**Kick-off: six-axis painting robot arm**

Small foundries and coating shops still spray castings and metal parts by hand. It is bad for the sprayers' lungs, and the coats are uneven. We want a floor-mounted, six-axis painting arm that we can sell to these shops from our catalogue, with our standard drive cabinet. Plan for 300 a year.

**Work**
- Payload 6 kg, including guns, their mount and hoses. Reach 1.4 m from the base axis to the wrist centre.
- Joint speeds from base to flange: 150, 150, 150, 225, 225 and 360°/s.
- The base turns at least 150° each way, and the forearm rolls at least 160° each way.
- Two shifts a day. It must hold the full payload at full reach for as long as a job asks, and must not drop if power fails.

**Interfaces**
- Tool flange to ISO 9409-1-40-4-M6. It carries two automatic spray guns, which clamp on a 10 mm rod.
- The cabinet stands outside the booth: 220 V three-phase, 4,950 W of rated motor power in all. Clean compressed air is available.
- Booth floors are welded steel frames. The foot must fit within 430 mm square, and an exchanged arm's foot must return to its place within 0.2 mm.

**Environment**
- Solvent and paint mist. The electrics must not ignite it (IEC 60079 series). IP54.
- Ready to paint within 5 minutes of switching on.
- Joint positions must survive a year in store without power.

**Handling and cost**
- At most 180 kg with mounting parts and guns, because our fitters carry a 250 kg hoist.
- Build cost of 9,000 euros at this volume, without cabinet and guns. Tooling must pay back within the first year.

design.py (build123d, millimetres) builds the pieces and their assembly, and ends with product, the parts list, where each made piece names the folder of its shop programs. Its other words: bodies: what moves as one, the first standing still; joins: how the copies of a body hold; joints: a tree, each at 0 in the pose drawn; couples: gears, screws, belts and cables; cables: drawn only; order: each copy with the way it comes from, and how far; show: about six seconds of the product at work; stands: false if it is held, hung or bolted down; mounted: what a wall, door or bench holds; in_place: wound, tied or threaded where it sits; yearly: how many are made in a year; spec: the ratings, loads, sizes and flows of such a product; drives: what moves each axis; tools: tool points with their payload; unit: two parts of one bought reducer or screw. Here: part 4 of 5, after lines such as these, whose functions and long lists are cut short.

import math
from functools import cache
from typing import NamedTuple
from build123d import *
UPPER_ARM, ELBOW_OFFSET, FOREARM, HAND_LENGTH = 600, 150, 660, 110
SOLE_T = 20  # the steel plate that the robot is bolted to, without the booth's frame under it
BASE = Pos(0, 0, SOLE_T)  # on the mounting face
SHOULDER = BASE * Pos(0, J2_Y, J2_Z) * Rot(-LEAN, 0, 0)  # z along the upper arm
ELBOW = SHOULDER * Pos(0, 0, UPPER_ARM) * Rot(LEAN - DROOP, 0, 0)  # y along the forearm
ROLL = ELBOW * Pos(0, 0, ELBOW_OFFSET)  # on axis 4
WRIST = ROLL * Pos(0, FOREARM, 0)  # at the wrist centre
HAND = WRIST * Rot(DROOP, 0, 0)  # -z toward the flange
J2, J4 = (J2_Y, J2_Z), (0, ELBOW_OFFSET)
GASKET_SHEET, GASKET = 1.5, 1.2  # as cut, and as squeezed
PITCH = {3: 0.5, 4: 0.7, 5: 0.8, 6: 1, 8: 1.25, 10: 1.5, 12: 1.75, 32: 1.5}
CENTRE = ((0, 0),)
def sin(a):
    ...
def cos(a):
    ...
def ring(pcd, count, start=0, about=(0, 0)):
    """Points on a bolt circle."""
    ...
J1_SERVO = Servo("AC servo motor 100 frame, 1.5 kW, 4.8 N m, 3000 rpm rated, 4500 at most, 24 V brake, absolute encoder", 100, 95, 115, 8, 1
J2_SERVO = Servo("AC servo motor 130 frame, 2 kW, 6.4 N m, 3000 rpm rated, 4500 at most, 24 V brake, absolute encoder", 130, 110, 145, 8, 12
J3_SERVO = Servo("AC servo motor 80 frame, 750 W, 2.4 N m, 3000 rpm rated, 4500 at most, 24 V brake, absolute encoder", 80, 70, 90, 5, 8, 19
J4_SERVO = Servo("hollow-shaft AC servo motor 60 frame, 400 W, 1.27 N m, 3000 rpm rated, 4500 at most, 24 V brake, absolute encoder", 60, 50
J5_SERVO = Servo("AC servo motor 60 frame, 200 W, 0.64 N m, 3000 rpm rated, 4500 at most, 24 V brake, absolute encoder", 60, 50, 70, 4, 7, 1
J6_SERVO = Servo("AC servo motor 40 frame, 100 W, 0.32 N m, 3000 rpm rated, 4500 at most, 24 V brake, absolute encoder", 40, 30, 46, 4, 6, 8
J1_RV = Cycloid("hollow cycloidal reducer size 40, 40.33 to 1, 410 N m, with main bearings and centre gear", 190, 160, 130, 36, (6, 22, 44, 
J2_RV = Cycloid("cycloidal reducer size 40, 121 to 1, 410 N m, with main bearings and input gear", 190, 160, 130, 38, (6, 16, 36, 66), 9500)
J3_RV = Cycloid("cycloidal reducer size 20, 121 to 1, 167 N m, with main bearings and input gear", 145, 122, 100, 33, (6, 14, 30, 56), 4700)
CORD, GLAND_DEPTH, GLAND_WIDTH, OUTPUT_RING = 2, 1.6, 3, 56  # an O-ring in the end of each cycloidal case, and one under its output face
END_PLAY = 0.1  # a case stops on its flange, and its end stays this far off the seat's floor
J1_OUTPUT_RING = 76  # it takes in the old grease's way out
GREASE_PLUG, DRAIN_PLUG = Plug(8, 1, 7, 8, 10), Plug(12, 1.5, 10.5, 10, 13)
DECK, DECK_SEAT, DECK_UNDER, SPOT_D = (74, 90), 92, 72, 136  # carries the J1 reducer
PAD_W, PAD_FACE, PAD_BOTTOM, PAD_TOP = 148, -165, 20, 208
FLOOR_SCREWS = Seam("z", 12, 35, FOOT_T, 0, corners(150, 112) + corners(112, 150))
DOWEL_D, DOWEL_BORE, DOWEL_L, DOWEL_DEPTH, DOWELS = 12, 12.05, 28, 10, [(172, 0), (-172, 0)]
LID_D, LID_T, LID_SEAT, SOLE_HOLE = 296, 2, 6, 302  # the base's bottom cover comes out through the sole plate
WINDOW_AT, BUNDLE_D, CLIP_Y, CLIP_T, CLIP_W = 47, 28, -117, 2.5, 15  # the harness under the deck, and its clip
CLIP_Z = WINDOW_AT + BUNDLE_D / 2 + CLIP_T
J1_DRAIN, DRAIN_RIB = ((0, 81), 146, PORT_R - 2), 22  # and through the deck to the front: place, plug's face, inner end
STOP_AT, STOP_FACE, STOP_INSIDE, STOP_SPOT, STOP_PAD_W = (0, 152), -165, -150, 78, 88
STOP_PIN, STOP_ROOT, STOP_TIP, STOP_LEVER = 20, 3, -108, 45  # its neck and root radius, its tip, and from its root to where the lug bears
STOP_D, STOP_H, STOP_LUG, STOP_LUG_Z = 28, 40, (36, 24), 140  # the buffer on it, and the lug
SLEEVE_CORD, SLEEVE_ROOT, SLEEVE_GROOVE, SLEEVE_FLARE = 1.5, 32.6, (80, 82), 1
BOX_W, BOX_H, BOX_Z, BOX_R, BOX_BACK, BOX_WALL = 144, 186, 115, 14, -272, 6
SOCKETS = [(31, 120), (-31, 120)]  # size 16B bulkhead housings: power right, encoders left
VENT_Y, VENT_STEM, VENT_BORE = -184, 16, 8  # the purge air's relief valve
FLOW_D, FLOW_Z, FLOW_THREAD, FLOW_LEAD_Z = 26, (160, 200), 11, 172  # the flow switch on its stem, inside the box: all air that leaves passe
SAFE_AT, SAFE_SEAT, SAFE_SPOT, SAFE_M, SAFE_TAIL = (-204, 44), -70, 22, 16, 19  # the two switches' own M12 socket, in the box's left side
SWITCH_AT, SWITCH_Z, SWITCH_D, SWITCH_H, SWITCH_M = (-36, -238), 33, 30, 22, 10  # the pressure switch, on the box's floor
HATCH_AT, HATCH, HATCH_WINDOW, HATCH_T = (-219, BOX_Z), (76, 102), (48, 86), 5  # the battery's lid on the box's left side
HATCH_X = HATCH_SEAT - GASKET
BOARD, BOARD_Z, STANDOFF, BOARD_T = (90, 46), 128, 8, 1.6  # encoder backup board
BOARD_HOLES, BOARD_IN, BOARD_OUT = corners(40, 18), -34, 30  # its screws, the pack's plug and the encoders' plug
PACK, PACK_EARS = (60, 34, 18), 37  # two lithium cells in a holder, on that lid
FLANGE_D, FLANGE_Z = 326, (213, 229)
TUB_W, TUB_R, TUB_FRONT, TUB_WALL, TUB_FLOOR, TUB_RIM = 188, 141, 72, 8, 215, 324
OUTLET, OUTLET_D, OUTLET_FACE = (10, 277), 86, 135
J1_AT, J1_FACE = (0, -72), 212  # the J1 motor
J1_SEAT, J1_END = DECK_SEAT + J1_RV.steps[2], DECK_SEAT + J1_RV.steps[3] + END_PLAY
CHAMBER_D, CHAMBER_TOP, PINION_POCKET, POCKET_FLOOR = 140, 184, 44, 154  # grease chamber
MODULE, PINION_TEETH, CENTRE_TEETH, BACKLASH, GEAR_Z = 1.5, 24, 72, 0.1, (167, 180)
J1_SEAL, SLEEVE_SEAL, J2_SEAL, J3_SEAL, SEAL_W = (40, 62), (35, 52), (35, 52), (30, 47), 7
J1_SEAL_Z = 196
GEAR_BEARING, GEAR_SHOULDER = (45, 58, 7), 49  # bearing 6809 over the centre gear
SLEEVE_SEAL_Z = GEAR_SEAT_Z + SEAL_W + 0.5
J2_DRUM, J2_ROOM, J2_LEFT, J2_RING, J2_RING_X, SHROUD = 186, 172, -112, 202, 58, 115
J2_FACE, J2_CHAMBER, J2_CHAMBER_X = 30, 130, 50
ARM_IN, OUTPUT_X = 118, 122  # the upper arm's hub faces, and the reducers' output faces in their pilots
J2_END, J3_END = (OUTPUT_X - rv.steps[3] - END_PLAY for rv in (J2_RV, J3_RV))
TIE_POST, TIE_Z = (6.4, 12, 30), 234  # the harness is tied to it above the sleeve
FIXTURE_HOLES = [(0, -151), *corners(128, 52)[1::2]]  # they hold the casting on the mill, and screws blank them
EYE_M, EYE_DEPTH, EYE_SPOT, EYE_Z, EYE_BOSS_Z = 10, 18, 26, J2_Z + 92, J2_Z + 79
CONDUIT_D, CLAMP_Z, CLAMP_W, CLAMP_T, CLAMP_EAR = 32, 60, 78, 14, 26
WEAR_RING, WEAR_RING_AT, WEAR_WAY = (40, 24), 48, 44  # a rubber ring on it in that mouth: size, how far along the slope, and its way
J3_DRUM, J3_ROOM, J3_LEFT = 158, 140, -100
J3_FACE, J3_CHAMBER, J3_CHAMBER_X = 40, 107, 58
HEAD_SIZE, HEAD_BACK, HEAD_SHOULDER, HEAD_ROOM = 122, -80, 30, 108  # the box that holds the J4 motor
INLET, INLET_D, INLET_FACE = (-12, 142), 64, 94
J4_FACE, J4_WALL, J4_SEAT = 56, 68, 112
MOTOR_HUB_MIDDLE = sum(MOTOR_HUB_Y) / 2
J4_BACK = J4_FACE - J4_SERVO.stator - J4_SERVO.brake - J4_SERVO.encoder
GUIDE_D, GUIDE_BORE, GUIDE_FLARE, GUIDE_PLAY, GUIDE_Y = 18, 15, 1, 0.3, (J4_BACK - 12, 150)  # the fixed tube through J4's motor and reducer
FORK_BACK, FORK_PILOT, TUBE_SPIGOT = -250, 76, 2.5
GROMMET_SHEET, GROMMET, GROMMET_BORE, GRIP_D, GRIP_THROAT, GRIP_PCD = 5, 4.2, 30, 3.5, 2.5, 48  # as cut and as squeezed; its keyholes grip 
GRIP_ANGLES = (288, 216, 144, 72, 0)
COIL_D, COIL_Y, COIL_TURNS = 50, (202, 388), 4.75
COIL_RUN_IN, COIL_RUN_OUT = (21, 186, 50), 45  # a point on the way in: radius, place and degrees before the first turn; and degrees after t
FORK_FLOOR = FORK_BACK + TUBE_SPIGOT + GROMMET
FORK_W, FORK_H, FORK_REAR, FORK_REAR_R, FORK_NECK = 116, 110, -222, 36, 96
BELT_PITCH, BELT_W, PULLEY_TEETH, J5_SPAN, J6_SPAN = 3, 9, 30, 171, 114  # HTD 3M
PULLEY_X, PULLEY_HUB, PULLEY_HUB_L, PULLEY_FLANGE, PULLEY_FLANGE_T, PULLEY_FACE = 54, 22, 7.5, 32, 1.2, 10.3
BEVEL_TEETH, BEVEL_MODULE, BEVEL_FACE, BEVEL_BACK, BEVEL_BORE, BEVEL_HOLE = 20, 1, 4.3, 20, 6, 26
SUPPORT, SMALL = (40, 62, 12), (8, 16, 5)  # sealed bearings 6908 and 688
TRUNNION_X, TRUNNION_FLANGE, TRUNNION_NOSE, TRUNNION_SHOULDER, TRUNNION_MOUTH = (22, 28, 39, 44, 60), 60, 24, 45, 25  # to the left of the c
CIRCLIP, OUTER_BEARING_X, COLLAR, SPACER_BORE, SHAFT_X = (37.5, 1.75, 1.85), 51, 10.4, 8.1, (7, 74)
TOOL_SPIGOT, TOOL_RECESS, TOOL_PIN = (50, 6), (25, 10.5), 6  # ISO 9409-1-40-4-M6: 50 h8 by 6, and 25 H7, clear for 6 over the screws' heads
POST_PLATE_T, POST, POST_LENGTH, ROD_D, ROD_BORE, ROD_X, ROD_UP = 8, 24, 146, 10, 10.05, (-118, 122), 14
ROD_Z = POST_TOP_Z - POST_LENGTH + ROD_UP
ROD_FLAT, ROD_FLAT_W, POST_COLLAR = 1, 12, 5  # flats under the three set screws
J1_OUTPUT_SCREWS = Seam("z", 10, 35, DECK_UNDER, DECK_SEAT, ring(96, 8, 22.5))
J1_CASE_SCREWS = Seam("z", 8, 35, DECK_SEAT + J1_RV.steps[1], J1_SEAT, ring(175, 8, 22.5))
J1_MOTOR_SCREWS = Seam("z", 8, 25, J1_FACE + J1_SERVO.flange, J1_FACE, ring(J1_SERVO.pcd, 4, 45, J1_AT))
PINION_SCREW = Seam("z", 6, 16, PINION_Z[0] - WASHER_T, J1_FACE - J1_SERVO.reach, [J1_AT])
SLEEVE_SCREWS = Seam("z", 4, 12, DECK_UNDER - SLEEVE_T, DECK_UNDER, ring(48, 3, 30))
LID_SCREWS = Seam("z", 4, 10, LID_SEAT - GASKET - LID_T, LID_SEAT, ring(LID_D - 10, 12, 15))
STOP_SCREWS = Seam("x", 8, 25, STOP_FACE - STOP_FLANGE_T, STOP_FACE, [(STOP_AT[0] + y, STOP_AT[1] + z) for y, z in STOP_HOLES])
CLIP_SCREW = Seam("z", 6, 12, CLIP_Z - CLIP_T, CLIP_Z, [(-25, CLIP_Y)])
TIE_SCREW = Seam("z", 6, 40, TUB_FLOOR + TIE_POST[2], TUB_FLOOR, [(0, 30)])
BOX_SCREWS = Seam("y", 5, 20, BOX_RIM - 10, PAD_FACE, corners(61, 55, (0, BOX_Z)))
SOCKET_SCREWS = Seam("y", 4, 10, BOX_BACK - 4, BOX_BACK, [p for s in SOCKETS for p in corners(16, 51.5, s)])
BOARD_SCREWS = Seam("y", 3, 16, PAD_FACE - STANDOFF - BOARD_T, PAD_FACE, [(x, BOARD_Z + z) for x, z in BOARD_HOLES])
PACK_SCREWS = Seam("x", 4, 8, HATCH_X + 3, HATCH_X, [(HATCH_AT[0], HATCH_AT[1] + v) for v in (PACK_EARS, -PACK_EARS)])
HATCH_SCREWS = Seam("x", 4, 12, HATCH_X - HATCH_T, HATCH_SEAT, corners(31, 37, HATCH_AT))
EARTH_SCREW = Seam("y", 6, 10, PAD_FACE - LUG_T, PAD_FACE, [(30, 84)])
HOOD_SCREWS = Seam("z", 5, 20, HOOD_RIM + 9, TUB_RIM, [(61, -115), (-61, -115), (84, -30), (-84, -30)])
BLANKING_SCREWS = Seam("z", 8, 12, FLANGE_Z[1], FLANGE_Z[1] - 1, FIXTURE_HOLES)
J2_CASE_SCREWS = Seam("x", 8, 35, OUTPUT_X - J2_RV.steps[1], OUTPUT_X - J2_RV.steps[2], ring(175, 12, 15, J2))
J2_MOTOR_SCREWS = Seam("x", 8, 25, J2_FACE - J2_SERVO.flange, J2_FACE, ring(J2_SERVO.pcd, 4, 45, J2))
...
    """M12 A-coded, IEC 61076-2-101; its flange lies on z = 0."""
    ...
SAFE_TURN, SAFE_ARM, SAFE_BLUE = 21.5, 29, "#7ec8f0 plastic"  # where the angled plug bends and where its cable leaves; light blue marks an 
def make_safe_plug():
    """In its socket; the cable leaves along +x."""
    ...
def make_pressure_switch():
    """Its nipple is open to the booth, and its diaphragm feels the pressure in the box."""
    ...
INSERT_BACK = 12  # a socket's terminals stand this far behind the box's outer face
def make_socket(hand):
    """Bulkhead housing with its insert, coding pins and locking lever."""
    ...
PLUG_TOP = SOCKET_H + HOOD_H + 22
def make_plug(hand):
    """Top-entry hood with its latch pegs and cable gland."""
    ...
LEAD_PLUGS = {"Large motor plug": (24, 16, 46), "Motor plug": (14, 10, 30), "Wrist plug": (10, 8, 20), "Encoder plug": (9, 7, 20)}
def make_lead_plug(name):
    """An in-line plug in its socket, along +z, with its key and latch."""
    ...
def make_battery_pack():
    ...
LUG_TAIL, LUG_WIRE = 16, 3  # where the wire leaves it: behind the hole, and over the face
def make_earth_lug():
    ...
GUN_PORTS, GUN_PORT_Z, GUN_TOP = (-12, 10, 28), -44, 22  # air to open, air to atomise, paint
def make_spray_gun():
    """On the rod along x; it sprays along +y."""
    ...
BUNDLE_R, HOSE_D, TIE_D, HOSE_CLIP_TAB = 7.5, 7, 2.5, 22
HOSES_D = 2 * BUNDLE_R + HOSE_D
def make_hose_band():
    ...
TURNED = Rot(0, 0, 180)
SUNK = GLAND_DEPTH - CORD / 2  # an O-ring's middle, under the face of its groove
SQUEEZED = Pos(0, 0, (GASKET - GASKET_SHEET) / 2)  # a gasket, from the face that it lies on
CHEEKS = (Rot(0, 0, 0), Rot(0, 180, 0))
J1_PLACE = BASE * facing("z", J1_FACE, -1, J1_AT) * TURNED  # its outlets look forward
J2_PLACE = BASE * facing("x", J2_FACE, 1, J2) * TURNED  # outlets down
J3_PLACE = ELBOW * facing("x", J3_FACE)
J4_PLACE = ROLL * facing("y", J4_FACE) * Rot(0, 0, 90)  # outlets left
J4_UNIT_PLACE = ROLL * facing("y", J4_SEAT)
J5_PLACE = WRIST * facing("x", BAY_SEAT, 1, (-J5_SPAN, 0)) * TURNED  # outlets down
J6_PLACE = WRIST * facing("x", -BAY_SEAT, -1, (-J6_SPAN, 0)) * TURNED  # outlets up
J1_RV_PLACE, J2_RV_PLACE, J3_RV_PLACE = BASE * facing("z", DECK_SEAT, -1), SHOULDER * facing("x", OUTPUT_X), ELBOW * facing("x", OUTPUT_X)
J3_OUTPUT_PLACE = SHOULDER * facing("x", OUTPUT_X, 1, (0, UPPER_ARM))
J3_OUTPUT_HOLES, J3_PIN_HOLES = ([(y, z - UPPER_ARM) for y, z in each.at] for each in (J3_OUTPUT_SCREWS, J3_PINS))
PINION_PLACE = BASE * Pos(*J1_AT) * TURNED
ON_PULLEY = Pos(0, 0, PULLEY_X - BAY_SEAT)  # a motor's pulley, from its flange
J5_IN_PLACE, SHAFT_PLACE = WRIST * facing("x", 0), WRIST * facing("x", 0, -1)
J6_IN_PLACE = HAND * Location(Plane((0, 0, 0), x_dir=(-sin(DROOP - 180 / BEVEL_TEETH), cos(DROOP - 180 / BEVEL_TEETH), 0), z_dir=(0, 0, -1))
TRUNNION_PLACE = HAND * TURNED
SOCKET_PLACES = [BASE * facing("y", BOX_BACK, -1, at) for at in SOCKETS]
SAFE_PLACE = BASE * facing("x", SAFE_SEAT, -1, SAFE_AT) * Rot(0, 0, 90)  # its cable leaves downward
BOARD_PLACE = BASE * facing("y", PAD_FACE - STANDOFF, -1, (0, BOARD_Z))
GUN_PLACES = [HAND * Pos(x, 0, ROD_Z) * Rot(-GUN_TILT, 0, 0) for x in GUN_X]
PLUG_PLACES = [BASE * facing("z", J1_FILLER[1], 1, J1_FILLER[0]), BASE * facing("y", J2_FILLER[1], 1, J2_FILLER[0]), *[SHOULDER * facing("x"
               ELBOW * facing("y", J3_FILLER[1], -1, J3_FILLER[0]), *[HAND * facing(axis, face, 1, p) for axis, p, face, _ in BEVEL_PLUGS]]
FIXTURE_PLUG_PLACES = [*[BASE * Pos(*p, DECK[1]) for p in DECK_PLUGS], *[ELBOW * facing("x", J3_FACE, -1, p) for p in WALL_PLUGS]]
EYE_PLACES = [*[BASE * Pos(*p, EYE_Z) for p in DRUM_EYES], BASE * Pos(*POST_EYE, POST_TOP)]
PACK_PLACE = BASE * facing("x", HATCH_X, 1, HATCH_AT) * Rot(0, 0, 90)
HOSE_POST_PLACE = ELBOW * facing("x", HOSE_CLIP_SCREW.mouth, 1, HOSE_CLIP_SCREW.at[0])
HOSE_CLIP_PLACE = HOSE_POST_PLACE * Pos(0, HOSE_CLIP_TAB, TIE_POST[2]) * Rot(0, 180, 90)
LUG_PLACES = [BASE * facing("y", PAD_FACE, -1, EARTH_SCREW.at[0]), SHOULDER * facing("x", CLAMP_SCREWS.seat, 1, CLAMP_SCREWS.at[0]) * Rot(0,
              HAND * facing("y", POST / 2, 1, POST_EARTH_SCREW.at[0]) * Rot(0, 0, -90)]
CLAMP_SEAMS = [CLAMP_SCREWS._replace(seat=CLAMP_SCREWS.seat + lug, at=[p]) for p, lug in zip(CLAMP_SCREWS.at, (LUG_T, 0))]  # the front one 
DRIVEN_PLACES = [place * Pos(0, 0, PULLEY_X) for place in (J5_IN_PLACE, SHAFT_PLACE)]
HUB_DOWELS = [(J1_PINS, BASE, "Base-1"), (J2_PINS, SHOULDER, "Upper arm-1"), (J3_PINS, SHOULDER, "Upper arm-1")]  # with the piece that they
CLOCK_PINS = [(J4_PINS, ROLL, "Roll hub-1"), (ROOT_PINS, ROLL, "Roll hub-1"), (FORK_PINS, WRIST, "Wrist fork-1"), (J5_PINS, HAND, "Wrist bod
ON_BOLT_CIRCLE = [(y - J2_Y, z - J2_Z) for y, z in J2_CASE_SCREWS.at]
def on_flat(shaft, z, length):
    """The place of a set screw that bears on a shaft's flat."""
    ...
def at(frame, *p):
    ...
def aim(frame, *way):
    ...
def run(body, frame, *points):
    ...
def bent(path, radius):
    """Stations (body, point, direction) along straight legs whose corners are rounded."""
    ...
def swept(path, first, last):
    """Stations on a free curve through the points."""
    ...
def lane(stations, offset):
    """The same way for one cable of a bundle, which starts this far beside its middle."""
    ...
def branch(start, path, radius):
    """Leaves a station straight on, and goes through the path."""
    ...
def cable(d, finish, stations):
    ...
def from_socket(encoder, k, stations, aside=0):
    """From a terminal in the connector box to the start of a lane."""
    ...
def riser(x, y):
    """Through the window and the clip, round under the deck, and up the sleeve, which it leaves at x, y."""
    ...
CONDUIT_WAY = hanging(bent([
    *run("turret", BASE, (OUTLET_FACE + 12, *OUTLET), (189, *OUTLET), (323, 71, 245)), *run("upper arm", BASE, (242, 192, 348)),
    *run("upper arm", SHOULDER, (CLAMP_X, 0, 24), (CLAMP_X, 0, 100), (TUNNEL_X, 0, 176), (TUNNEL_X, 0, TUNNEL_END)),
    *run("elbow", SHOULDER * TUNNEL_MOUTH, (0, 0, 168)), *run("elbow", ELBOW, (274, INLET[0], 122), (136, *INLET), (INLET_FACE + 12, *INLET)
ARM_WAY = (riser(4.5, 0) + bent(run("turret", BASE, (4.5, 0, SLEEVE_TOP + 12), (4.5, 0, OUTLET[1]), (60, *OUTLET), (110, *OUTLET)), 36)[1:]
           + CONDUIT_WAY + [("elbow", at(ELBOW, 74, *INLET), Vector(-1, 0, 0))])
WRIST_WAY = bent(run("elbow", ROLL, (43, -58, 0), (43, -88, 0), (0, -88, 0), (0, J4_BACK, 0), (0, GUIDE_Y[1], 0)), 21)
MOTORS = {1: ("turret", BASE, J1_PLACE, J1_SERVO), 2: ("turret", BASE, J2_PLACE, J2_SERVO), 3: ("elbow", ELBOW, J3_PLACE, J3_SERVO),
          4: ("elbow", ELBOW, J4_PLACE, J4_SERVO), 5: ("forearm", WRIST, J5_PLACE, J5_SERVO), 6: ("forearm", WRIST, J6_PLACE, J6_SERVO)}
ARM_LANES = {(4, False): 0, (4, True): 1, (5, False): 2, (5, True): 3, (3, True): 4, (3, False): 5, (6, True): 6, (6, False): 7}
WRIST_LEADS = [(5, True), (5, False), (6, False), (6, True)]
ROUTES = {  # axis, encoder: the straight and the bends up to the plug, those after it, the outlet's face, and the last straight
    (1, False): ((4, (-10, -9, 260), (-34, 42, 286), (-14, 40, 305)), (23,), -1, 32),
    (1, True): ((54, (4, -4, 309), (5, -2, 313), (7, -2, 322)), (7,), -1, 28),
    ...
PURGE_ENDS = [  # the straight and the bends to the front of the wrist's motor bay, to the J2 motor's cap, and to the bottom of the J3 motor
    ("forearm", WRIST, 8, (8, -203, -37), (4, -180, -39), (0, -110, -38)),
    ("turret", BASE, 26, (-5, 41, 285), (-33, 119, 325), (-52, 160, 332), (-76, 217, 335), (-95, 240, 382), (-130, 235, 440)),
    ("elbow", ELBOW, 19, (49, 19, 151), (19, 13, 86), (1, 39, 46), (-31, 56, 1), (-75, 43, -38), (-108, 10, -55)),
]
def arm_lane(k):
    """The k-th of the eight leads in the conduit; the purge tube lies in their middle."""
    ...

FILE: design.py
def coil(k, before):
    """From a station at the guide tube's end, the turns of the k-th lead in the forearm: a station each quarter."""
    (start, end), quarters, phase = COIL_Y, round(4 * COIL_TURNS), GRIP_ANGLES[k] - COIL_RUN_OUT - 360 * COIL_TURNS
    rise, place = (end - start) / (COIL_TURNS * math.pi * COIL_D), lambda r, y, a: ("forearm", at(ROLL, r * cos(a), y, r * sin(a)))
    turns = [(*place(COIL_D / 2, start + (end - start) * n / quarters, a), aim(ROLL, -sin(a), rise, cos(a)).normalized()) for n in range(quarters + 1) for a in [phase + 90 * n]]
    r, y, early = COIL_RUN_IN
    return swept([before[:2], place(r, y, phase - early), turns[0][:2]], before[2], turns[0][2])[1:2] + turns


def to_wrist(way, k):
    """On from the conduit through J4 and the coil, to the k-th keyhole of the fork's grommet."""
    through = lane(WRIST_WAY, aim(ROLL, 3.6 * cos(72 * k), 0, 3.6 * sin(72 * k)))
    (body, point, to), (x, z) = through[0], ring(GRIP_PCD, 1, GRIP_ANGLES[k])[0]
    way = way + branch(way[-1], [way[-1][1].X - point.X, (body, point - to * 6), (body, point)], 16)[:-1] + through + coil(k, through[-1])
    return way + [("forearm", at(WRIST, x, y, z), aim(WRIST, 0, 1, 0)) for y in (FORK_BACK, FORK_FLOOR + 1)]


def harness_lane(axis, encoder):
    """A lead from the base's connector to where it leaves the others."""
    if axis <= 2:
        x, y = (-3, 11.5) if encoder else (-8.5, 4.2)
        return from_socket(encoder, axis - 1, riser(x, y if axis == 2 else -y))
    way = from_socket(encoder, axis - 1, arm_lane(ARM_LANES[axis, encoder]))
    return way if axis <= 4 else to_wrist(way, WRIST_LEADS.index((axis, encoder)))


def outlet(axis, encoder, face):
    """Where a flying lead leaves its motor, and which way: from its outlet's side (1 or -1), front or top."""
    _, _, place, servo = MOTORS[axis]
    width, length, top = socket_size(servo)
    y, z = (top + servo.frame / 2) / 2 - (servo.frame <= 60), socket_z(servo, encoder)
    point, way = {"front": ((0, y, z + length / 2), (0, 0, 1)), "top": ((0, top, z), (0, 1, 0))}.get(face) or ((face * width / 2, y, z), (face, 0, 0))
    return at(place, *point), aim(place, *way)


def lead_kind(axis, encoder):
    """A lead's diameter and its plug."""
    return (4, "Encoder plug") if encoder else [(8, "Large motor plug"), (8, "Large motor plug"), (5, "Motor plug"), (4, "Motor plug"), (4, "Wrist plug"), (4, "Wrist plug")][axis - 1]


@cache
def lead(axis, encoder):
    """The harness's lead, the motor's flying lead, and the place of the plug between them."""
    (body, frame, *_), (d, plug), (before, (ahead, *after), face, last) = MOTORS[axis], lead_kind(axis, encoder), ROUTES[axis, encoder]
    way, (end, out) = harness_lane(axis, encoder), outlet(axis, encoder, face)
    if before:
        way += branch(way[-1], [before[0], *run(body, frame, *before[1:])], 4 * d)
    _, point, to = way[-1]
    start = (body, point + to * LEAD_PLUGS[plug][2], to)
    flying = [start] + branch(start, [ahead, *run(body, frame, *after), (body, end + out * last), (body, end)], 4 * d)
    return [cable(d, "green plastic" if encoder else "orange plastic", each) for each in (way, flying)], Location(Plane(point, x_dir=to.cross(aim(frame, 0, 0, 1)), z_dir=to))


def lead_plugs(name):
    return [lead(*key)[1] * make_lead_plug(name) for key in ROUTES if lead_kind(*key)[1] == name]


def purge_tubes():
    """One ends at the far end of each blind room, so that the air sweeps all of them on its way back to the valve on the box."""
    ways = [to_wrist(from_socket(True, 6, arm_lane(None)), 4), from_socket(True, 6, riser(2.5, 11.8), -9), from_socket(True, 6, lane(ARM_WAY, Vector(8.9, 0, 3.7)), 9)]
    return [cable(4, "blue plastic", way + branch(way[-1], [ahead, *run(body, frame, *points)], 16)) for way, (body, frame, ahead, *points) in zip(ways, PURGE_ENDS)]


HOSE_CLIP_AT = tuple(at(BASE.inverse() * HOSE_CLIP_PLACE, 0, 0, -HOSES_D / 2 - CLIP_T))
TAIL, STEEP_TAIL, CUT_TAIL = (44, 20, 36), (30, 14, 40), (8, 4, 0)
HOSE_ROWS = [  # the link that it goes with, the bundle's middle, and a band, the clip, a tie's tail, or how far the hoses spread
    ("base", (70, -356, 2), BUNDLE_R), ("base", (104, -360, 2), "band"), ("base", (187, -353, 4), 16), ("base", (262, -290, 6), 19), ("base", (299, -152, 32), CUT_TAIL), ("base", (310, -30, 79), "band"), ("base", (312, 44, 140), 10),
    ("base", (311, 61, 176), CUT_TAIL), ("turret", (307, 79, 226), "band"), ("turret", (301, 96, 283), CUT_TAIL), ("turret", (296, 114, 315), TAIL), ("turret", (284, 156, 380), "band"),
    ("upper arm", (290, 195, 445), 12), ("upper arm", (316, 236, 545), 18), ("upper arm", (362, 266, 705), 17), ("upper arm", (345, 268, 875), 12),
    ("elbow", (331, 266, 969), "band"), ("elbow", (325, 266, 991), (-56, -20, -48)), ("elbow", (318, 267, 1013), "band"), ("elbow", (304, 269, 1052), 9),
    ("elbow", (281, 272, 1094), TAIL), ("elbow", (260, 275, 1122), STEEP_TAIL), ("elbow", (232, 276, 1145), TAIL), ("elbow", (206, 278, 1160), "band"), ("elbow", (152, 296, 1176), 9),
    ("elbow", HOSE_CLIP_AT, "clip"), ("elbow", (98, 428, 1104), 9),
    ("forearm", (90, 545, 1044), 9), ("forearm", (104, 640, 975), 9), ("forearm", (124, 760, 888), 9), ("forearm", (152, 826, 770), 12),
    # The service loop: from the clip to a gun each hose is 1.3 m long or more, and the wrist, wound to the ends of J4, J5 and J6, takes 1.12
    *[("forearm", point, 8) for point in ((162, 812, 640), (138, 755, 535), (100, 708, 464), (60, 712, 410), (42, 764, 402), (52, 808, 442), (68, 824, 488))]]
HOSE_WAY = [(body, point, aim(ELBOW, 0, 1, 0) if row[2] == "clip" else way)
            for (body, point, way), row in zip(swept([(body, at(BASE, *point)) for body, point, _ in HOSE_ROWS], (1, -0.1, 0), (0.3, 0.3, 0.9)), HOSE_ROWS)]
BANDS, TIES = [k for k, row in enumerate(HOSE_ROWS) if row[2] == "band"], [k for k, row in enumerate(HOSE_ROWS) if isinstance(row[2], tuple)]
CONDUIT_LINE = Edge.make_spline([point for _, point, _ in CONDUIT_WAY], [way for _, _, way in CONDUIT_WAY])


def hose(gun, port):
    """Paint or air, from the floor to a gun."""
    k = 3 + port if gun else 2 - port
    spread = [BUNDLE_R if isinstance(row[2], (str, tuple)) else row[2] for row in HOSE_ROWS]
    way = [(body, middle + (point - middle) * r, to) for (body, point, to), (_, middle, _), r in zip(lane(HOSE_WAY, Vector(0, cos(60 * k), sin(60 * k))), HOSE_WAY, spread)]
    place, y = GUN_PLACES[gun], GUN_PORTS[port]
    low = at(place, 0, y, GUN_PORT_Z - 38 - 8 * port)
    across = [] if gun else run("tool", BASE, (-20, 832 + 18 * port, 564 - 9 * port))
    return cable(HOSE_D, "white plastic", way + branch(way[-1], [30 if gun else 72, *across, ("tool", low), ("tool", at(place, 0, y, GUN_PORT_Z))], 60))


def to_lug(body, k, lead_in):
    """The last straight of an earth wire."""
    return run(body, LUG_PLACES[k], (-LUG_TAIL - lead_in, 0, LUG_WIRE), (-LUG_TAIL, 0, LUG_WIRE))


def earth_wires():
    """From the booth's earth bar, in the middle of the hoses: to the upper arm, and to the gun post."""
    arm, post = lane(HOSE_WAY[:TIES[3] + 1], Vector(0, 1.6, 0)), lane(HOSE_WAY, Vector(0, -1.6, 0))
    return [cable(3, "white plastic", arm + branch(arm[-1], [40, *run("upper arm", SHOULDER, (246, 34, -34)), *to_lug("upper arm", 1, 24)], 20)),
            cable(3, "white plastic", post + branch(post[-1], [50, *run("tool", BASE, (60, 885, 548)), *to_lug("tool", 2, 90)], 40))]


def on_hoses(k):
    _, point, way = HOSE_WAY[k]
    return Location(Plane(point, z_dir=way))


def tie_loop(body, place, first, second, apart):
    """A nylon tie round two things of these diameters, one on the place's origin and one on its x."""
    turns = [(0, first, (180, 225, 270)), (apart, second, (-90, -45, 0, 45, 90)), (0, first, (90, 135, 180))] if apart else [(0, first, range(180, 541, 45))]
    return [(body, at(place, x + (d + TIE_D) / 2 * cos(a), (d + TIE_D) / 2 * sin(a), 0), aim(place, -sin(a), cos(a), 0)) for x, d, angles in turns for a in angles]


def tail(k, d, finish, reach):
    """The loose end of a tie or a band."""
    body, middle, way = HOSE_WAY[k]
    root = middle + (Vector(reach) - way * way.dot(Vector(reach))).normalized() * (HOSES_D + TIE_D) / 2
    return cable(d, finish, bent([(body, root), (body, root + Vector(reach))], 0))


def hose_tie(k):
    """Where the hoses lie on one of the conduit's loops, the tie takes in both: that carries them."""
    body, middle, way = HOSE_WAY[k]
    apart, near, _ = CONDUIT_LINE.distance_to_with_closest_points(middle)
    across = (near - middle).normalized()
    place, apart = (Location(Plane(middle, x_dir=across, z_dir=way - across * way.dot(across))), apart) if apart < CONDUIT_D else (on_hoses(k), 0)
    return [cable(TIE_D, "white plastic", tie_loop(body, place, HOSES_D, CONDUIT_D, apart)), tail(k, TIE_D, "white plastic", HOSE_ROWS[k][2])]


SUPPLY_WAYS = [[(34, -446, 116), (50, -492, 84), (72, -505, 40), (98, -470, 6), (100, -396, -1)], [(-26, -440, 113), (2, -478, 82), (22, -490, 34), (46, -452, 1), (50, -372, -1)]]


def supply_cable(k):
    x, z = SOCKETS[k]
    return cable(36, "grey plastic", swept(run("base", BASE, (x, BOX_BACK - PLUG_TOP, z), *SUPPLY_WAYS[k]), (0, -1, 0), (0, 1, 0)))

def pack_lead(finish, pole):
    """From one of the lithium pack's poles to its pin on the backup board, with slack to take the lid off."""
    start = run("base", PACK_PLACE, (22, 8 * pole, PACK[2]), (22, 8 * pole, PACK[2] + 7))
    return cable(1.6, finish, bent(start + run("base", BASE, (-46, -196 - pole, 96), (-46, -180 - pole, 96), (BOARD_IN - pole, -192, BOARD_Z + pole), (BOARD_IN, PAD_FACE - STANDOFF - BOARD_T, BOARD_Z + pole)), 6))


def safe_lead(side, *points):
    """A switch's potted two-core lead, to its pair of pins in the interlock socket."""
    return cable(3, SAFE_BLUE, bent(run("base", BASE, *points, (SAFE_SEAT + SAFE_TAIL, SAFE_AT[0] - 2 * side, SAFE_AT[1])), 12))


# The cabinet outside the booth feeds, through the right (power) and left (signal) connectors:
#   220 V three-phase from six servo drives, in the orange leads of thin ETFE wires in an earthed braid: J1 9 A (27 peak) and J2 12 A (36) on 40 A contacts and 4 x 2.5 mm2;
#     J3 4.2 A (13) on 4 x 0.75 mm2, and J4 2.6 A (8), J5 1.6 A (5) and J6 1.1 A (3.3) on 4 x 0.34 mm2, all on 16 A contacts
#   24 V, 4 A from the brake supply, through one relay an axis: a pair in each orange lead
#   5 V, 1.5 A from the drives, and RS-485 back to them: the green leads, one an encoder
#   3.6 V, 0.3 mA from the lithium pack, through the backup board, whose fuses and resistors keep it from sparking, to the signal connector: a pair in each green lead
#   earth, from the power connector to the base's earth screw, and by the fourth wire of each orange lead to its motor and link; two wires among the hoses earth the upper arm and the guns
#   clean air from a regulator, through three jets, the signal connector and the three blue tubes to the wrist and the J2 and J3 motors: 20 l/min each to purge, and then as it leaks
# Through the interlock socket and a light blue cable of its own, with its pins over 50 from every other terminal (IEC 60079-11):
#   twice 8 V, 3 mA from an intrinsically safe barrier, to the pressure switch on pins 1 and 2 and to the flow switch on pins 3 and 4
# Box, base, turret, conduit, elbow, forearm and fork are one sealed room of 18 l, held 1 kPa over the booth (IEC 60079-2); the purge air leaves at 2 kPa, through the flow switch and the valve on the box.
# The purge timer runs only while the flow switch proves 50 l/min at that outlet, which takes all three tubes, and starts again if it drops.
# The 220, 24 and 5 V come on after 4 minutes of that, eleven times the room, and the pressure switch cuts them under 0.5 kPa.
# The pendant's stop button and the booth's door switch open the drives' contactor and the brake relays, in two channels.
# Each lead meets its motor's flying lead in a keyed plug: J1 and J2 under the hood, J3 and J4 behind the rear cover, J5 and J6 under the left belt cover.
# The guns' paint, atomising air and opening air come from valves outside the booth, through the six white hoses.
CABLES = [
    *[each for key in ROUTES for each in lead(*key)[0]], *purge_tubes(),
    cable(CONDUIT_D, "#d4393d plastic", CONDUIT_WAY),
    cable(TIE_D, "black plastic", tie_loop("turret", BASE * Pos(0, 0, TIE_Z) * Rot(0, 0, 90), BUNDLE_D, TIE_POST[1], TIE_SCREW.at[0][1])),  # the harness to its post
    cable(TIE_D, "black plastic", tie_loop("elbow", ROLL * facing("y", GUIDE_Y[0] + 3), GUIDE_D, 0, 0)),  # the wrist's leads to the guide tube's tongue
    *[hose(gun, port) for gun in (0, 1) for port in range(3)], *earth_wires(),
    *[each for k in TIES for each in hose_tie(k)], tail(BANDS[4], TIE_D, "white plastic", (30, 14, 20)), tail(BANDS[3], 8, "black plastic", (20, 8, -14)), tail(BANDS[3], TIE_D, "white plastic", (26, 10, 2)),
    cable(4, "black plastic", tie_loop("base", on_hoses(2), 2 * HOSE_ROWS[2][2] + HOSE_D + 1, 0, 0)),  # a loose tie where they lie on the floor
    supply_cable(0), supply_cable(1),
    cable(3, "yellow plastic", bent([*run("base", BASE, (42, BOX_BACK + INSERT_BACK, 152), (42, -240, 152), (48, -200, 124), (-4, -186, 110)), *to_lug("base", 0, 20)], 12)),
    pack_lead("red plastic", -1), pack_lead("black plastic", 1),
    cable(4, "black plastic", bent(run("base", BASE, (BOARD_OUT, PAD_FACE - STANDOFF - BOARD_T, BOARD_Z), (BOARD_OUT, -198, BOARD_Z), (-20, -226, 157), (-20, BOX_BACK + INSERT_BACK, 157)), 16)),
    safe_lead(1, (*SWITCH_AT, SWITCH_Z + SWITCH_H), (*SWITCH_AT, 70), (SWITCH_AT[0], SAFE_AT[0] - 2, 70), (SWITCH_AT[0], SAFE_AT[0] - 2, SAFE_AT[1])),
    safe_lead(-1, (-FLOW_D / 2, VENT_Y, FLOW_LEAD_Z), (-50, VENT_Y, FLOW_LEAD_Z), (-50, VENT_Y, 84), (-36, SAFE_AT[0] + 2, 64), (-36, SAFE_AT[0] + 2, SAFE_AT[1])),
    cable(5, SAFE_BLUE, bent(run("base", SAFE_PLACE, (SAFE_ARM, 0, SAFE_TURN), (SAFE_AT[1] + SOLE_T - 2.5, 0, SAFE_TURN)) + run("base", BASE, (-160, SAFE_AT[0], 2.5 - SOLE_T), (-230, -120, 2.5 - SOLE_T)), 30)),
]

if __name__ == "__main__":
    assembly = Compound(children=[
        make_sole_plate(),  # Sole plate-1
        *[Pos(*p) * make_ring(0, DOWEL_D, DOWEL_L) for p in DOWELS],  # Foot dowel
        BASE * make_base(),  # Base-1
        *screws(FLOOR_SCREWS),  # Floor screw
        BASE * facing("z", LID_SEAT, -1) * SQUEEZED * make_base_cover_gasket(),  # Base cover gasket-1
        BASE * Pos(0, 0, LID_SCREWS.seat) * make_base_cover(),  # Base cover-1
        *[BASE * facing("z", LID_SCREWS.seat, -1, p) * make_button_screw(4, LID_SCREWS.length) for p in LID_SCREWS.at],  # Base cover screw
        BASE * Pos(0, CLIP_Y, CLIP_Z) * make_p_clip(BUNDLE_D, CLIP_SCREW.at[0][0]),  # Harness clip-1
        *screws(CLIP_SCREW),  # Clip screw
        BASE * facing("x", STOP_FACE, -1, STOP_AT) * make_stop_pin(),  # Stop pin-1
        BASE * facing("x", STOP_TIP, -1, STOP_AT) * make_ring(STOP_PIN - 0.4, STOP_D, STOP_H),  # Stop buffer-1
        *screws(STOP_SCREWS),  # Stop screw
        BASE * facing("y", J1_DRAIN[1], 1, J1_DRAIN[0]) * make_set_screw(DRAIN_PLUG.d, DRAIN_PLUG.length),  # Drain plug-1
        BASE * Pos(0, 0, DECK_SEAT - SUNK) * make_o_ring(J1_OUTPUT_RING),  # J1 output O-ring-1
        *[SHOULDER * facing("x", OUTPUT_X + SUNK, 1, (0, z)) * make_o_ring(OUTPUT_RING) for z in (0, UPPER_ARM)],  # Output O-ring
        BASE * Pos(0, 0, sum(SLEEVE_GROOVE) / 2) * make_o_ring(SLEEVE_ROOT + SLEEVE_CORD, SLEEVE_CORD),  # Sleeve O-ring-1
        BASE * make_cable_sleeve(),  # Cable sleeve-1
        *screws(SLEEVE_SCREWS),  # Sleeve screw
        BASE * facing("y", PAD_FACE, -1) * SQUEEZED * make_box_gasket(),  # Box gasket-1
        BASE * make_connector_box(),  # Connector box-1
        *screws(BOX_SCREWS),  # Box screw
        BASE * Pos(0, VENT_Y, VENT_FACE) * make_purge_valve(),  # Purge valve-1
        BASE * Pos(0, VENT_Y, FLOW_Z[1]) * make_flow_switch(),  # Flow switch-1
        BASE * Pos(*SWITCH_AT, SWITCH_Z) * make_pressure_switch(),  # Pressure switch-1
        SAFE_PLACE * make_safe_socket(),  # Interlock socket-1
        SAFE_PLACE * make_safe_plug(),  # Interlock plug-1
        SOCKET_PLACES[0] * make_socket(1),  # Power socket-1
        SOCKET_PLACES[1] * make_socket(-1),  # Signal socket-1
        SOCKET_PLACES[0] * make_plug(1),  # Power plug-1
        SOCKET_PLACES[1] * make_plug(-1),  # Signal plug-1
        *screws(SOCKET_SCREWS),  # Socket screw
        BOARD_PLACE * make_backup_board(),  # Backup board-1
        *[BASE * facing("y", PAD_FACE, -1, p) * make_ring(3.2, 6, STANDOFF) for p in BOARD_SCREWS.at],  # Board spacer
        *screws(BOARD_SCREWS),  # Board screw
        BASE * facing("x", HATCH_X) * SQUEEZED * make_battery_lid_gasket(),  # Battery lid gasket-1
        BASE * facing("x", HATCH_X - HATCH_T) * make_battery_lid(),  # Battery lid-1
        *screws(HATCH_SCREWS),  # Battery lid screw
        PACK_PLACE * make_battery_pack(),  # Battery pack-1
        *screws(PACK_SCREWS),  # Pack screw
        *[place * make_earth_lug() for place in LUG_PLACES],  # Earth lug
        *screws(EARTH_SCREW),  # Earth screw
        J1_RV_PLACE * make_reducer_output(J1_RV, J1_OUTPUT_SCREWS.at, 10, J1_PINS.at),  # J1 reducer output-1
        *[pin for pins, frame, _ in HUB_DOWELS for pin in diamond_pins(pins, frame)],  # Hub dowel
        *[pin for pins, frame, _ in CLOCK_PINS for pin in dowels(pins, frame)],  # Clock pin
        *screws(J1_OUTPUT_SCREWS),  # J1 output screw
        J1_RV_PLACE * make_reducer_case(J1_RV, J1_CASE_SCREWS.at, 8),  # J1 reducer case-1
        BASE * Rot(0, 0, 180 / CENTRE_TEETH) * make_centre_gear(),  # J1 centre gear-1
        BASE * Pos(0, 0, J1_END - END_PLAY - SUNK) * make_o_ring(o_ring_d(J1_RV)),  # J1 O-ring-1
        *screws(J1_CASE_SCREWS),  # J1 case screw
        BASE * make_turret(),  # Turret-1
        BASE * make_v_ring(),  # V-ring-1
        BASE * Pos(0, 0, CHAMBER_TOP) * make_inner_ring(GEAR_BEARING),  # Gear bearing inner ring-1
        BASE * Pos(0, 0, CHAMBER_TOP) * make_outer_ring(GEAR_BEARING),  # Gear bearing outer ring-1
        BASE * facing("z", SLEEVE_SEAL_Z, -1) * make_seal(SLEEVE_SEAL),  # Sleeve seal-1
        BASE * facing("z", J1_SEAL_Z + SEAL_W, -1, J1_AT) * make_seal(J1_SEAL),  # J1 shaft seal-1
        J1_PLACE * make_motor(J1_SERVO),  # J1 motor-1
        J1_PLACE * make_rotor(J1_SERVO),  # J1 rotor-1
        J1_PLACE * make_brake(J1_SERVO),  # J1 brake-1
        J1_PLACE * make_encoder(J1_SERVO),  # J1 encoder-1
        PINION_PLACE * make_pinion(),  # J1 pinion-1
        PINION_PLACE * make_pinion_washer(),  # Pinion washer-1
        *screws(PINION_SCREW),  # Pinion screw
        *screws(J1_MOTOR_SCREWS),  # J1 motor screw
        *[place * make_set_screw(GREASE_PLUG.d, GREASE_PLUG.length) for place in PLUG_PLACES],  # Grease plug
        *[place * make_set_screw(GREASE_PLUG.d, GREASE_PLUG.length) for place in FIXTURE_PLUG_PLACES],  # Fixture plug
        *[place * make_set_screw(EYE_M, 10) for place in EYE_PLACES],  # Eye hole screw
        *[place * make_ring(*TIE_POST) for place in (BASE * Pos(*TIE_SCREW.at[0], TUB_FLOOR), HOSE_POST_PLACE)],  # Tie post
        *screws(TIE_SCREW),  # Tie post screw
        *[BASE * Pos(*p, FLANGE_Z[1]) * make_screw(8, 12) for p in FIXTURE_HOLES],  # Blanking screw
        BASE * Pos(0, 0, TUB_RIM) * SQUEEZED * make_hood_gasket(),  # Hood gasket-1
        BASE * make_hood(),  # Hood-1
        *screws(HOOD_SCREWS),  # Hood screw
        BASE * PLATE_PLACE * make_rating_plate(),  # Rating plate-1
        *[BASE * PLATE_PLACE * place * make_button_screw(3, PLATE_SCREW_L) for place in RIVET_PLACES],  # Plate screw
        BASE * facing("x", OUTLET_FACE, 1, OUTLET) * make_conduit_gland(),  # Conduit gland-1
        BASE * facing("x", J2_CHAMBER_X - SEAL_W - 0.5, 1, J2) * make_seal(J2_SEAL),  # J2 shaft seal-1
        BASE * facing("x", J2_END + END_PLAY + SUNK, 1, J2) * make_o_ring(o_ring_d(J2_RV)),  # J2 O-ring-1
        BASE * facing("x", OUTPUT_X, 1, J2) * make_reducer_case(J2_RV, ON_BOLT_CIRCLE, 8),  # J2 reducer case-1
        J2_RV_PLACE * make_reducer_output(J2_RV, J2_OUTPUT_SCREWS.at, 10, J2_PINS.at),  # J2 reducer output-1
        J2_PLACE * make_input_gear(J2_SERVO, J2_SEAL, J2_GEAR_SCREW),  # J2 input gear-1
        *screws(J2_CASE_SCREWS),  # J2 case screw
        J2_PLACE * make_motor(J2_SERVO),  # J2 motor-1
        J2_PLACE * make_rotor(J2_SERVO),  # J2 rotor-1
        J2_PLACE * make_brake(J2_SERVO),  # J2 brake-1
        J2_PLACE * make_encoder(J2_SERVO),  # J2 encoder-1
        *screws(J2_MOTOR_SCREWS),  # J2 motor screw
        *screws(J2_GEAR_SCREW),  # J2 gear screw
        BASE * facing("x", J2_LEFT - GASKET, 1, J2) * SQUEEZED * make_shoulder_cap_gasket(),  # Shoulder cap gasket-1
        BASE * Pos(J2_LEFT - GASKET, *J2) * make_shoulder_cap(),  # Shoulder cap-1
        *screws(SHOULDER_CAP_SCREWS),  # Shoulder cap screw
        SHOULDER * make_upper_arm(),  # Upper arm-1
        *washered(J2_OUTPUT_SCREWS, SHOULDER),  # J2 output screw
        SHOULDER * make_conduit_clamp(),  # Conduit clamp-1
        *[screw for seam in CLAMP_SEAMS for screw in screws(seam, SHOULDER)],  # Clamp screw
        SHOULDER * TUNNEL_MOUTH * Pos(0, 0, WEAR_RING_AT - WEAR_RING[1] / 2) * make_ring(CONDUIT_D - 0.4, *WEAR_RING),  # Wear ring-1
        *washered(J3_OUTPUT_SCREWS, SHOULDER),  # J3 output screw
        J3_OUTPUT_PLACE * make_reducer_output(J3_RV, J3_OUTPUT_HOLES, 8, J3_PIN_HOLES),  # J3 reducer output-1
        J3_RV_PLACE * make_reducer_case(J3_RV, J3_CASE_SCREWS.at, 6),  # J3 reducer case-1
        J3_PLACE * make_input_gear(J3_SERVO, J3_SEAL, J3_GEAR_SCREW),  # J3 input gear-1
        ELBOW * facing("x", J3_END + END_PLAY + SUNK) * make_o_ring(o_ring_d(J3_RV)),  # J3 O-ring-1
        *screws(J3_CASE_SCREWS, ELBOW),  # J3 case screw
        ELBOW * make_elbow_housing(),  # Elbow housing-1
        ELBOW * facing("x", J3_CHAMBER_X - SEAL_W - 0.5) * make_seal(J3_SEAL),  # J3 shaft seal-1
        J3_PLACE * make_motor(J3_SERVO),  # J3 motor-1
        J3_PLACE * make_rotor(J3_SERVO),  # J3 rotor-1
        J3_PLACE * make_brake(J3_SERVO),  # J3 brake-1
        J3_PLACE * make_encoder(J3_SERVO),  # J3 encoder-1
        *screws(J3_MOTOR_SCREWS, ELBOW),  # J3 motor screw
        *screws(J3_GEAR_SCREW, ELBOW),  # J3 gear screw
        ELBOW * facing("x", J3_LEFT - GASKET) * SQUEEZED * make_elbow_cap_gasket(),  # Elbow cap gasket-1
        ELBOW * Pos(J3_LEFT - GASKET, 0, 0) * make_elbow_cap(),  # Elbow cap-1
        *screws(ELBOW_CAP_SCREWS, ELBOW),  # Elbow cap screw
        ELBOW * facing("x", INLET_FACE, 1, INLET) * make_conduit_gland(),  # Conduit gland-2
        HOSE_CLIP_PLACE * make_p_clip(HOSES_D, -HOSE_CLIP_TAB),  # Hose clip-1
        *screws(HOSE_CLIP_SCREW, ELBOW),  # Hose clip screw
        J4_UNIT_PLACE * make_j4_housing(),  # J4 reducer case-1
        J4_UNIT_PLACE * make_j4_output(),  # J4 reducer output-1
        J4_UNIT_PLACE * make_j4_input_shaft(),  # J4 reducer input-1
        ROLL * make_j4_coupling(),  # J4 coupling-1
        *sunk_screws(COUPLING_SCREWS, ROLL),  # Coupling screw
        ROLL * make_coupling_disc(),  # Coupling disc-1
        ROLL * make_motor_hub(),  # Motor hub-1
        *screws(HUB_SCREW, ROLL),  # Hub screw
        J4_PLACE * on_flat(J4_SERVO.shaft, MOTOR_HUB_MIDDLE - J4_FACE, 10) * make_set_screw(3, 10),  # Hub set screw-1
        *screws(J4_CASE_SCREWS, ELBOW),  # J4 case screw
        J4_PLACE * make_motor(J4_SERVO),  # J4 motor-1
        J4_PLACE * make_rotor(J4_SERVO),  # J4 rotor-1
        J4_PLACE * make_brake(J4_SERVO),  # J4 brake-1
        J4_PLACE * make_encoder(J4_SERVO),  # J4 encoder-1
        *screws(J4_MOTOR_SCREWS, ELBOW),  # J4 motor screw
        ELBOW * facing("y", HEAD_BACK, -1) * SQUEEZED * make_rear_cover_gasket(),  # Rear cover gasket-1
        ELBOW * make_rear_cover(),  # Rear cover-1
        *screws(COVER_SCREWS, ELBOW),  # Rear cover screw
        ROLL * make_roll_hub(),  # Roll hub-1
        ROLL * make_guide_tube(),  # Guide tube-1
        *screws(GUIDE_SCREWS, ROLL),  # Guide tube screw
        *screws(J4_OUTPUT_SCREWS, ROLL),  # J4 output screw
        ROLL * make_forearm(),  # Forearm-1
        *screws(ROOT_SCREWS, ROLL),  # Forearm screw

        WRIST * make_wrist_fork(),  # Wrist fork-1
        WRIST * facing("y", FORK_FLOOR + (GROMMET_SHEET - GROMMET) / 2, -1) * make_fork_grommet(),  # Fork grommet-1
        *screws(FORK_SCREWS, WRIST),  # Fork screw
        WRIST * make_j5_case(),  # J5 reducer case-1
        HAND * make_j5_output(),  # J5 reducer output-1
        WRIST * make_j5_input(),  # J5 reducer input-1
        *screws(J5_CASE_SCREWS, WRIST),  # J5 case screw
        J5_PLACE * make_motor(J5_SERVO),  # J5 motor-1
        J5_PLACE * make_rotor(J5_SERVO),  # J5 rotor-1
        J5_PLACE * make_brake(J5_SERVO),  # J5 brake-1
        J5_PLACE * make_encoder(J5_SERVO),  # J5 encoder-1
        J5_PLACE * make_j5_motor_plate(),  # J5 motor plate-1
        *screws(J5_MOTOR_SCREWS, WRIST),  # J5 motor screw
        *screws(J5_PLATE_SCREWS, WRIST),  # J5 plate screw
        J6_PLACE * make_motor(J6_SERVO),  # J6 motor-1
        J6_PLACE * make_rotor(J6_SERVO),  # J6 rotor-1
        J6_PLACE * make_brake(J6_SERVO),  # J6 brake-1
        J6_PLACE * make_encoder(J6_SERVO),  # J6 encoder-1
        J6_PLACE * make_j6_motor_plate(),  # J6 motor plate-1
        *screws(J6_MOTOR_SCREWS, WRIST),  # J6 motor screw
        *screws(J6_PLATE_SCREWS, WRIST),  # J6 plate screw
        J5_PLACE * ON_PULLEY * make_pulley(J5_SERVO.shaft, True),  # J5 motor pulley-1
        J6_PLACE * ON_PULLEY * make_pulley(J6_SERVO.shaft, True),  # J6 motor pulley-1
        *[place * make_pulley(SMALL[0], False) for place in DRIVEN_PLACES],  # Pulley
        J5_PLACE * ON_PULLEY * on_flat(J5_SERVO.shaft, PULLEY_HUB_L / 2, 6) * make_set_screw(4, 6),  # Pulley screw-1
        *[place * on_flat(SMALL[0], PULLEY_HUB_L / 2, 6) * make_set_screw(4, 6) for place in (J6_PLACE * ON_PULLEY, *DRIVEN_PLACES)],  # Pulley screw
        J5_IN_PLACE * Pos(-J5_SPAN, 0, PULLEY_X + BELT_Z) * make_belt(J5_SPAN),  # J5 belt-1
        SHAFT_PLACE * Pos(-J6_SPAN, 0, PULLEY_X + BELT_Z) * make_belt(J6_SPAN),  # J6 belt-1
        *[WRIST * side * facing("x", FORK_W / 2) * SQUEEZED * make_belt_cover_gasket() for side in CHEEKS],  # Belt cover gasket
        *[WRIST * side * make_belt_cover() for side in CHEEKS],  # Belt cover
        *screws(RIGHT_COVER_SCREWS, WRIST),  # Right cover screw
        *screws(LEFT_COVER_SCREWS, WRIST),  # Left cover screw
        HAND * make_wrist_body(),  # Wrist body-1
        *screws(J5_OUTPUT_SCREWS, HAND),  # J5 output screw
        TRUNNION_PLACE * make_trunnion(),  # Trunnion-1
        *screws(TRUNNION_SCREWS, HAND),  # Trunnion screw
        WRIST * TURNED * make_bearing_carrier(),  # Bearing carrier-1
        *screws(CARRIER_SCREWS, WRIST),  # Carrier screw
        SHAFT_PLACE * Pos(0, 0, TRUNNION_X[3]) * make_inner_ring(SUPPORT),  # Support bearing inner ring-1
        SHAFT_PLACE * Pos(0, 0, TRUNNION_X[3]) * make_outer_ring(SUPPORT),  # Support bearing outer ring-1
        SHAFT_PLACE * Pos(0, 0, TRUNNION_X[3] + SUPPORT[2]) * make_circlip(),  # Circlip-1
        *[SHAFT_PLACE * Pos(0, 0, z) * make_inner_ring(SMALL) for z in (TRUNNION_X[0], OUTER_BEARING_X - SMALL[2])],  # Shaft bearing inner ring
        *[SHAFT_PLACE * Pos(0, 0, z) * make_outer_ring(SMALL) for z in (TRUNNION_X[0], OUTER_BEARING_X - SMALL[2])],  # Shaft bearing outer ring
        SHAFT_PLACE * make_bevel_shaft(),  # Bevel shaft-1
        SHAFT_PLACE * make_bearing_spacer(),  # Bearing spacer-1
        SHAFT_PLACE * make_pulley_spacer(),  # Pulley spacer-1
        *[place * make_bevel_gear() for place in (SHAFT_PLACE, J6_IN_PLACE)],  # Bevel gear
        *[place * on_flat(BEVEL_BORE, BEVEL_SCREW_Z, 5) * make_set_screw(3, 5) for place in (SHAFT_PLACE, J6_IN_PLACE)],  # Bevel screw
        HAND * make_j6_case(),  # J6 reducer case-1
        HAND * make_j6_output(),  # J6 reducer output-1
        J6_IN_PLACE * make_j6_input(),  # J6 reducer input-1
        *screws(J6_CASE_SCREWS, HAND),  # J6 case screw
        HAND * make_tool_flange(),  # Tool flange-1
        *screws(J6_OUTPUT_SCREWS, HAND),  # J6 output screw
        HAND * Pos(*TOOL_PIN_AT[0], -HAND_LENGTH - 6) * make_ring(0, TOOL_PIN, 12),  # Tool pin-1
        HAND * make_post_plate(),  # Post plate-1
        *sunk_screws(TOOL_SCREWS, HAND),  # Tool screw
        HAND * make_gun_post(),  # Gun post-1
        *screws(POST_SCREWS, HAND),  # Post screw
        *screws(POST_EARTH_SCREW, HAND),  # Post earth screw
        HAND * Pos(0, 0, ROD_Z) * make_gun_rod(),  # Gun rod-1
        HAND * facing("z", ROD_Z - ROD_D / 2 + ROD_FLAT - 8, -1) * make_set_screw(6, 8),  # Rod screw-1
        *[place * make_spray_gun() for place in GUN_PLACES],  # Spray gun
        *[place * Pos(0, 0, ROD_D / 2 - ROD_FLAT + 16) * make_set_screw(6, 16) for place in GUN_PLACES],  # Gun screw
        *[on_hoses(k) * make_hose_band() for k in BANDS],  # Hose band
        *lead_plugs("Large motor plug"),  # Large motor plug
        *lead_plugs("Motor plug"),  # Motor plug
        *lead_plugs("Wrist plug"),  # Wrist plug
        *lead_plugs("Encoder plug"),  # Encoder plug
    ])

# ================================================================ product
RED = "#d4393d paint"
SCREWS = {  # name: the seam, and its finish
    "Floor screw": (FLOOR_SCREWS, "blackened steel"), "Clip screw": (CLIP_SCREW, None), "Tie post screw": (TIE_SCREW, None), "Guide tube screw": (GUIDE_SCREWS, None), "Sleeve screw": (SLEEVE_SCREWS, None), "Box screw": (BOX_SCREWS, None), "Socket screw": (SOCKET_SCREWS, "zinc steel"),
    "Board screw": (BOARD_SCREWS, "zinc steel"), "Pack screw": (PACK_SCREWS, "zinc steel"), "Earth screw": (EARTH_SCREW, "zinc steel"), "J1 output screw": (J1_OUTPUT_SCREWS, None), "J1 case screw": (J1_CASE_SCREWS, None),
    "Pinion screw": (PINION_SCREW, None), "J1 motor screw": (J1_MOTOR_SCREWS, None), "Blanking screw": (BLANKING_SCREWS, RED), "Hood screw": (HOOD_SCREWS, RED), "J2 case screw": (J2_CASE_SCREWS, RED),
    "J2 motor screw": (J2_MOTOR_SCREWS, None), "J2 gear screw": (J2_GEAR_SCREW, None), "Shoulder cap screw": (SHOULDER_CAP_SCREWS, RED), "Clamp screw": (CLAMP_SCREWS, None),
    "J3 case screw": (J3_CASE_SCREWS, None), "J3 motor screw": (J3_MOTOR_SCREWS, None), "J3 gear screw": (J3_GEAR_SCREW, None), "Elbow cap screw": (ELBOW_CAP_SCREWS, RED),
    "J4 case screw": (J4_CASE_SCREWS, None), "J4 motor screw": (J4_MOTOR_SCREWS, None), "Rear cover screw": (COVER_SCREWS, None), "J4 output screw": (J4_OUTPUT_SCREWS, None),
    "Forearm screw": (ROOT_SCREWS, RED), "Fork screw": (FORK_SCREWS, RED), "J5 case screw": (J5_CASE_SCREWS, None), "J5 motor screw": (J5_MOTOR_SCREWS, None), "J5 plate screw": (J5_PLATE_SCREWS, None),
    "J6 motor screw": (J6_MOTOR_SCREWS, None), "J6 plate screw": (J6_PLATE_SCREWS, None), "Right cover screw": (RIGHT_COVER_SCREWS, RED), "Left cover screw": (LEFT_COVER_SCREWS, RED), "J5 output screw": (J5_OUTPUT_SCREWS, None),
    "Trunnion screw": (TRUNNION_SCREWS, None), "J6 case screw": (J6_CASE_SCREWS, None), "J6 output screw": (J6_OUTPUT_SCREWS, None), "Post screw": (POST_SCREWS, None),
    "Battery lid screw": (HATCH_SCREWS, RED), "Hose clip screw": (HOSE_CLIP_SCREW, None), "Post earth screw": (POST_EARTH_SCREW, "zinc steel"),
    "Stop screw": (STOP_SCREWS, None), "Hub screw": (HUB_SCREW, None), "Carrier screw": (CARRIER_SCREWS, None),
}
WASHERED = {"J2 output screw": J2_OUTPUT_SCREWS, "J3 output screw": J3_OUTPUT_SCREWS}
COUNTS = {**{name: len(seam.at) for name, (seam, _) in SCREWS.items()}, **{name: len(seam.at) for name, seam in WASHERED.items()}, "Foot dowel": 2, "Board spacer": 4, "Base cover screw": len(LID_SCREWS.at), "Plate screw": 4,
          "Belt cover gasket": 2, "Belt cover": 2, "Shaft bearing inner ring": 2, "Shaft bearing outer ring": 2, "Tool screw": 4, "Coupling screw": len(COUPLING_SCREWS.at), "Spray gun": 2, "Gun screw": 2, "Hose band": len(BANDS),
          "Output O-ring": 2, "Eye hole screw": len(EYE_PLACES)}
SERVOS = {"J1": J1_SERVO, "J2": J2_SERVO, "J3": J3_SERVO, "J4": J4_SERVO, "J5": J5_SERVO, "J6": J6_SERVO}
J4_UNIT = "strain wave reducer, hollow unit 25, 80 to 1, 63 N m, bore 29, output with a 5 mm spigot and a dowel hole"
J5_UNIT = "strain wave reducer, flat unit 20 with input shaft and crossed roller bearing, 80 to 1, 34 N m"
J6_UNIT = "strain wave reducer, gearhead 17 with input shaft and crossed roller bearing, 50 to 1, 16 N m"
POWER = "heavy-duty connector size 16B, modular, 500 V: 6 x 40 A, 8 x 10 A and 20 x 16 A, pins in the bulkhead housing, coding pins, lever and top-entry hood"
SIGNAL = "heavy-duty connector size 16B, modular, 50 V: 32 x 10 A and three air couplings, sockets in the bulkhead housing, coding pins, lever and top-entry hood"
LEAD_PLUG_NAMES = {"Large motor plug": ("keyed in-line plug and socket, 6 poles, 40 A 500 V, with latch", 30), "Motor plug": ("keyed in-line plug and socket, 6 poles, 13 A 300 V, with latch", 8),
                   "Wrist plug": ("keyed in-line plug and socket, 6 poles, 5 A 250 V, with latch", 3), "Encoder plug": ("keyed in-line plug and socket, 7 poles, 3 A 50 V, with latch", 2)}
SUPPORT_NAME, GEAR_BEARING_NAME, SMALL_NAME = "ball bearing 6908-2RS C3, 40 x 62 x 12", "ball bearing 6809 C3, 45 x 58 x 7", "ball bearing 688-2RS C3, 8 x 16 x 5"


def copies(*names):
    """Every copy of these pieces; a name with its number stands for itself."""
    return [copy for name in names for copy in ([name] if name.rpartition("-")[2].isdigit() else [f"{name}-{k + 1}" for k in range(COUNTS.get(name, 1))])]


def made(name, material, finish, **more):
    return {name: {"folder": name.lower().replace(" ", "_"), "material": material, "finish": finish, **more}}


def bought(name, what, material, finish, grams, **more):
    return {name: {"bought": what, "material": material, "finish": finish, "grams": round(grams, 1), **more}}


def threads(axis, m, a, b, holes=CENTRE, male=False, pitch=None):
    return [{"male": male, "d": m, "pitch": pitch or PITCH[m], "from": list(spot(axis, a, p)), "to": list(spot(axis, b, p))} for p in holes]


def servo_pieces(axis, servo):
    end = {"threads": threads("z", 6, servo.reach, servo.reach - 16)} if servo.key and not servo.bore else {}
    back = {"threads": threads("z", GUIDE_SCREWS.m, J4_BACK - J4_FACE, J4_BACK - J4_FACE + 8, GUIDE_SCREWS.at)} if servo.bore else {}
    return (bought(f"{axis} motor", servo.name, "aluminium", "black paint", 0.55 * servo.grams) | bought(f"{axis} rotor", servo.name, "steel", "bright steel", 0.25 * servo.grams, **end)
            | bought(f"{axis} brake", servo.name, "steel", "dark grey paint", 0.16 * servo.grams) | bought(f"{axis} encoder", servo.name, "aluminium" if servo.bore else "plastic", "black plastic", 0.04 * servo.grams, **back))


def cycloid_pieces(axis, rv, gear, holes, m):
    return (bought(f"{axis} reducer case", rv.name, "alloy steel", RED, 0.42 * rv.grams) | bought(f"{axis} {gear}", rv.name, "alloy steel", "bright steel", (0.12 if rv is J1_RV else 0.03) * rv.grams)
            | bought(f"{axis} reducer output", rv.name, "bearing steel", "grey steel", (0.46 if rv is J1_RV else 0.55) * rv.grams, threads=threads("z", m, 0, -18, holes))
            | bought(f"{axis} O-ring", f"O-ring FKM {o_ring_d(rv) - CORD} x {CORD}", "rubber FKM", "black rubber", 3))


def seal_piece(name, size):
    return bought(name, f"rotary shaft seal {size[0]} x {size[1]} x {SEAL_W}, type A, FKM", "rubber FKM", "black rubber", 0.35 * size[1])
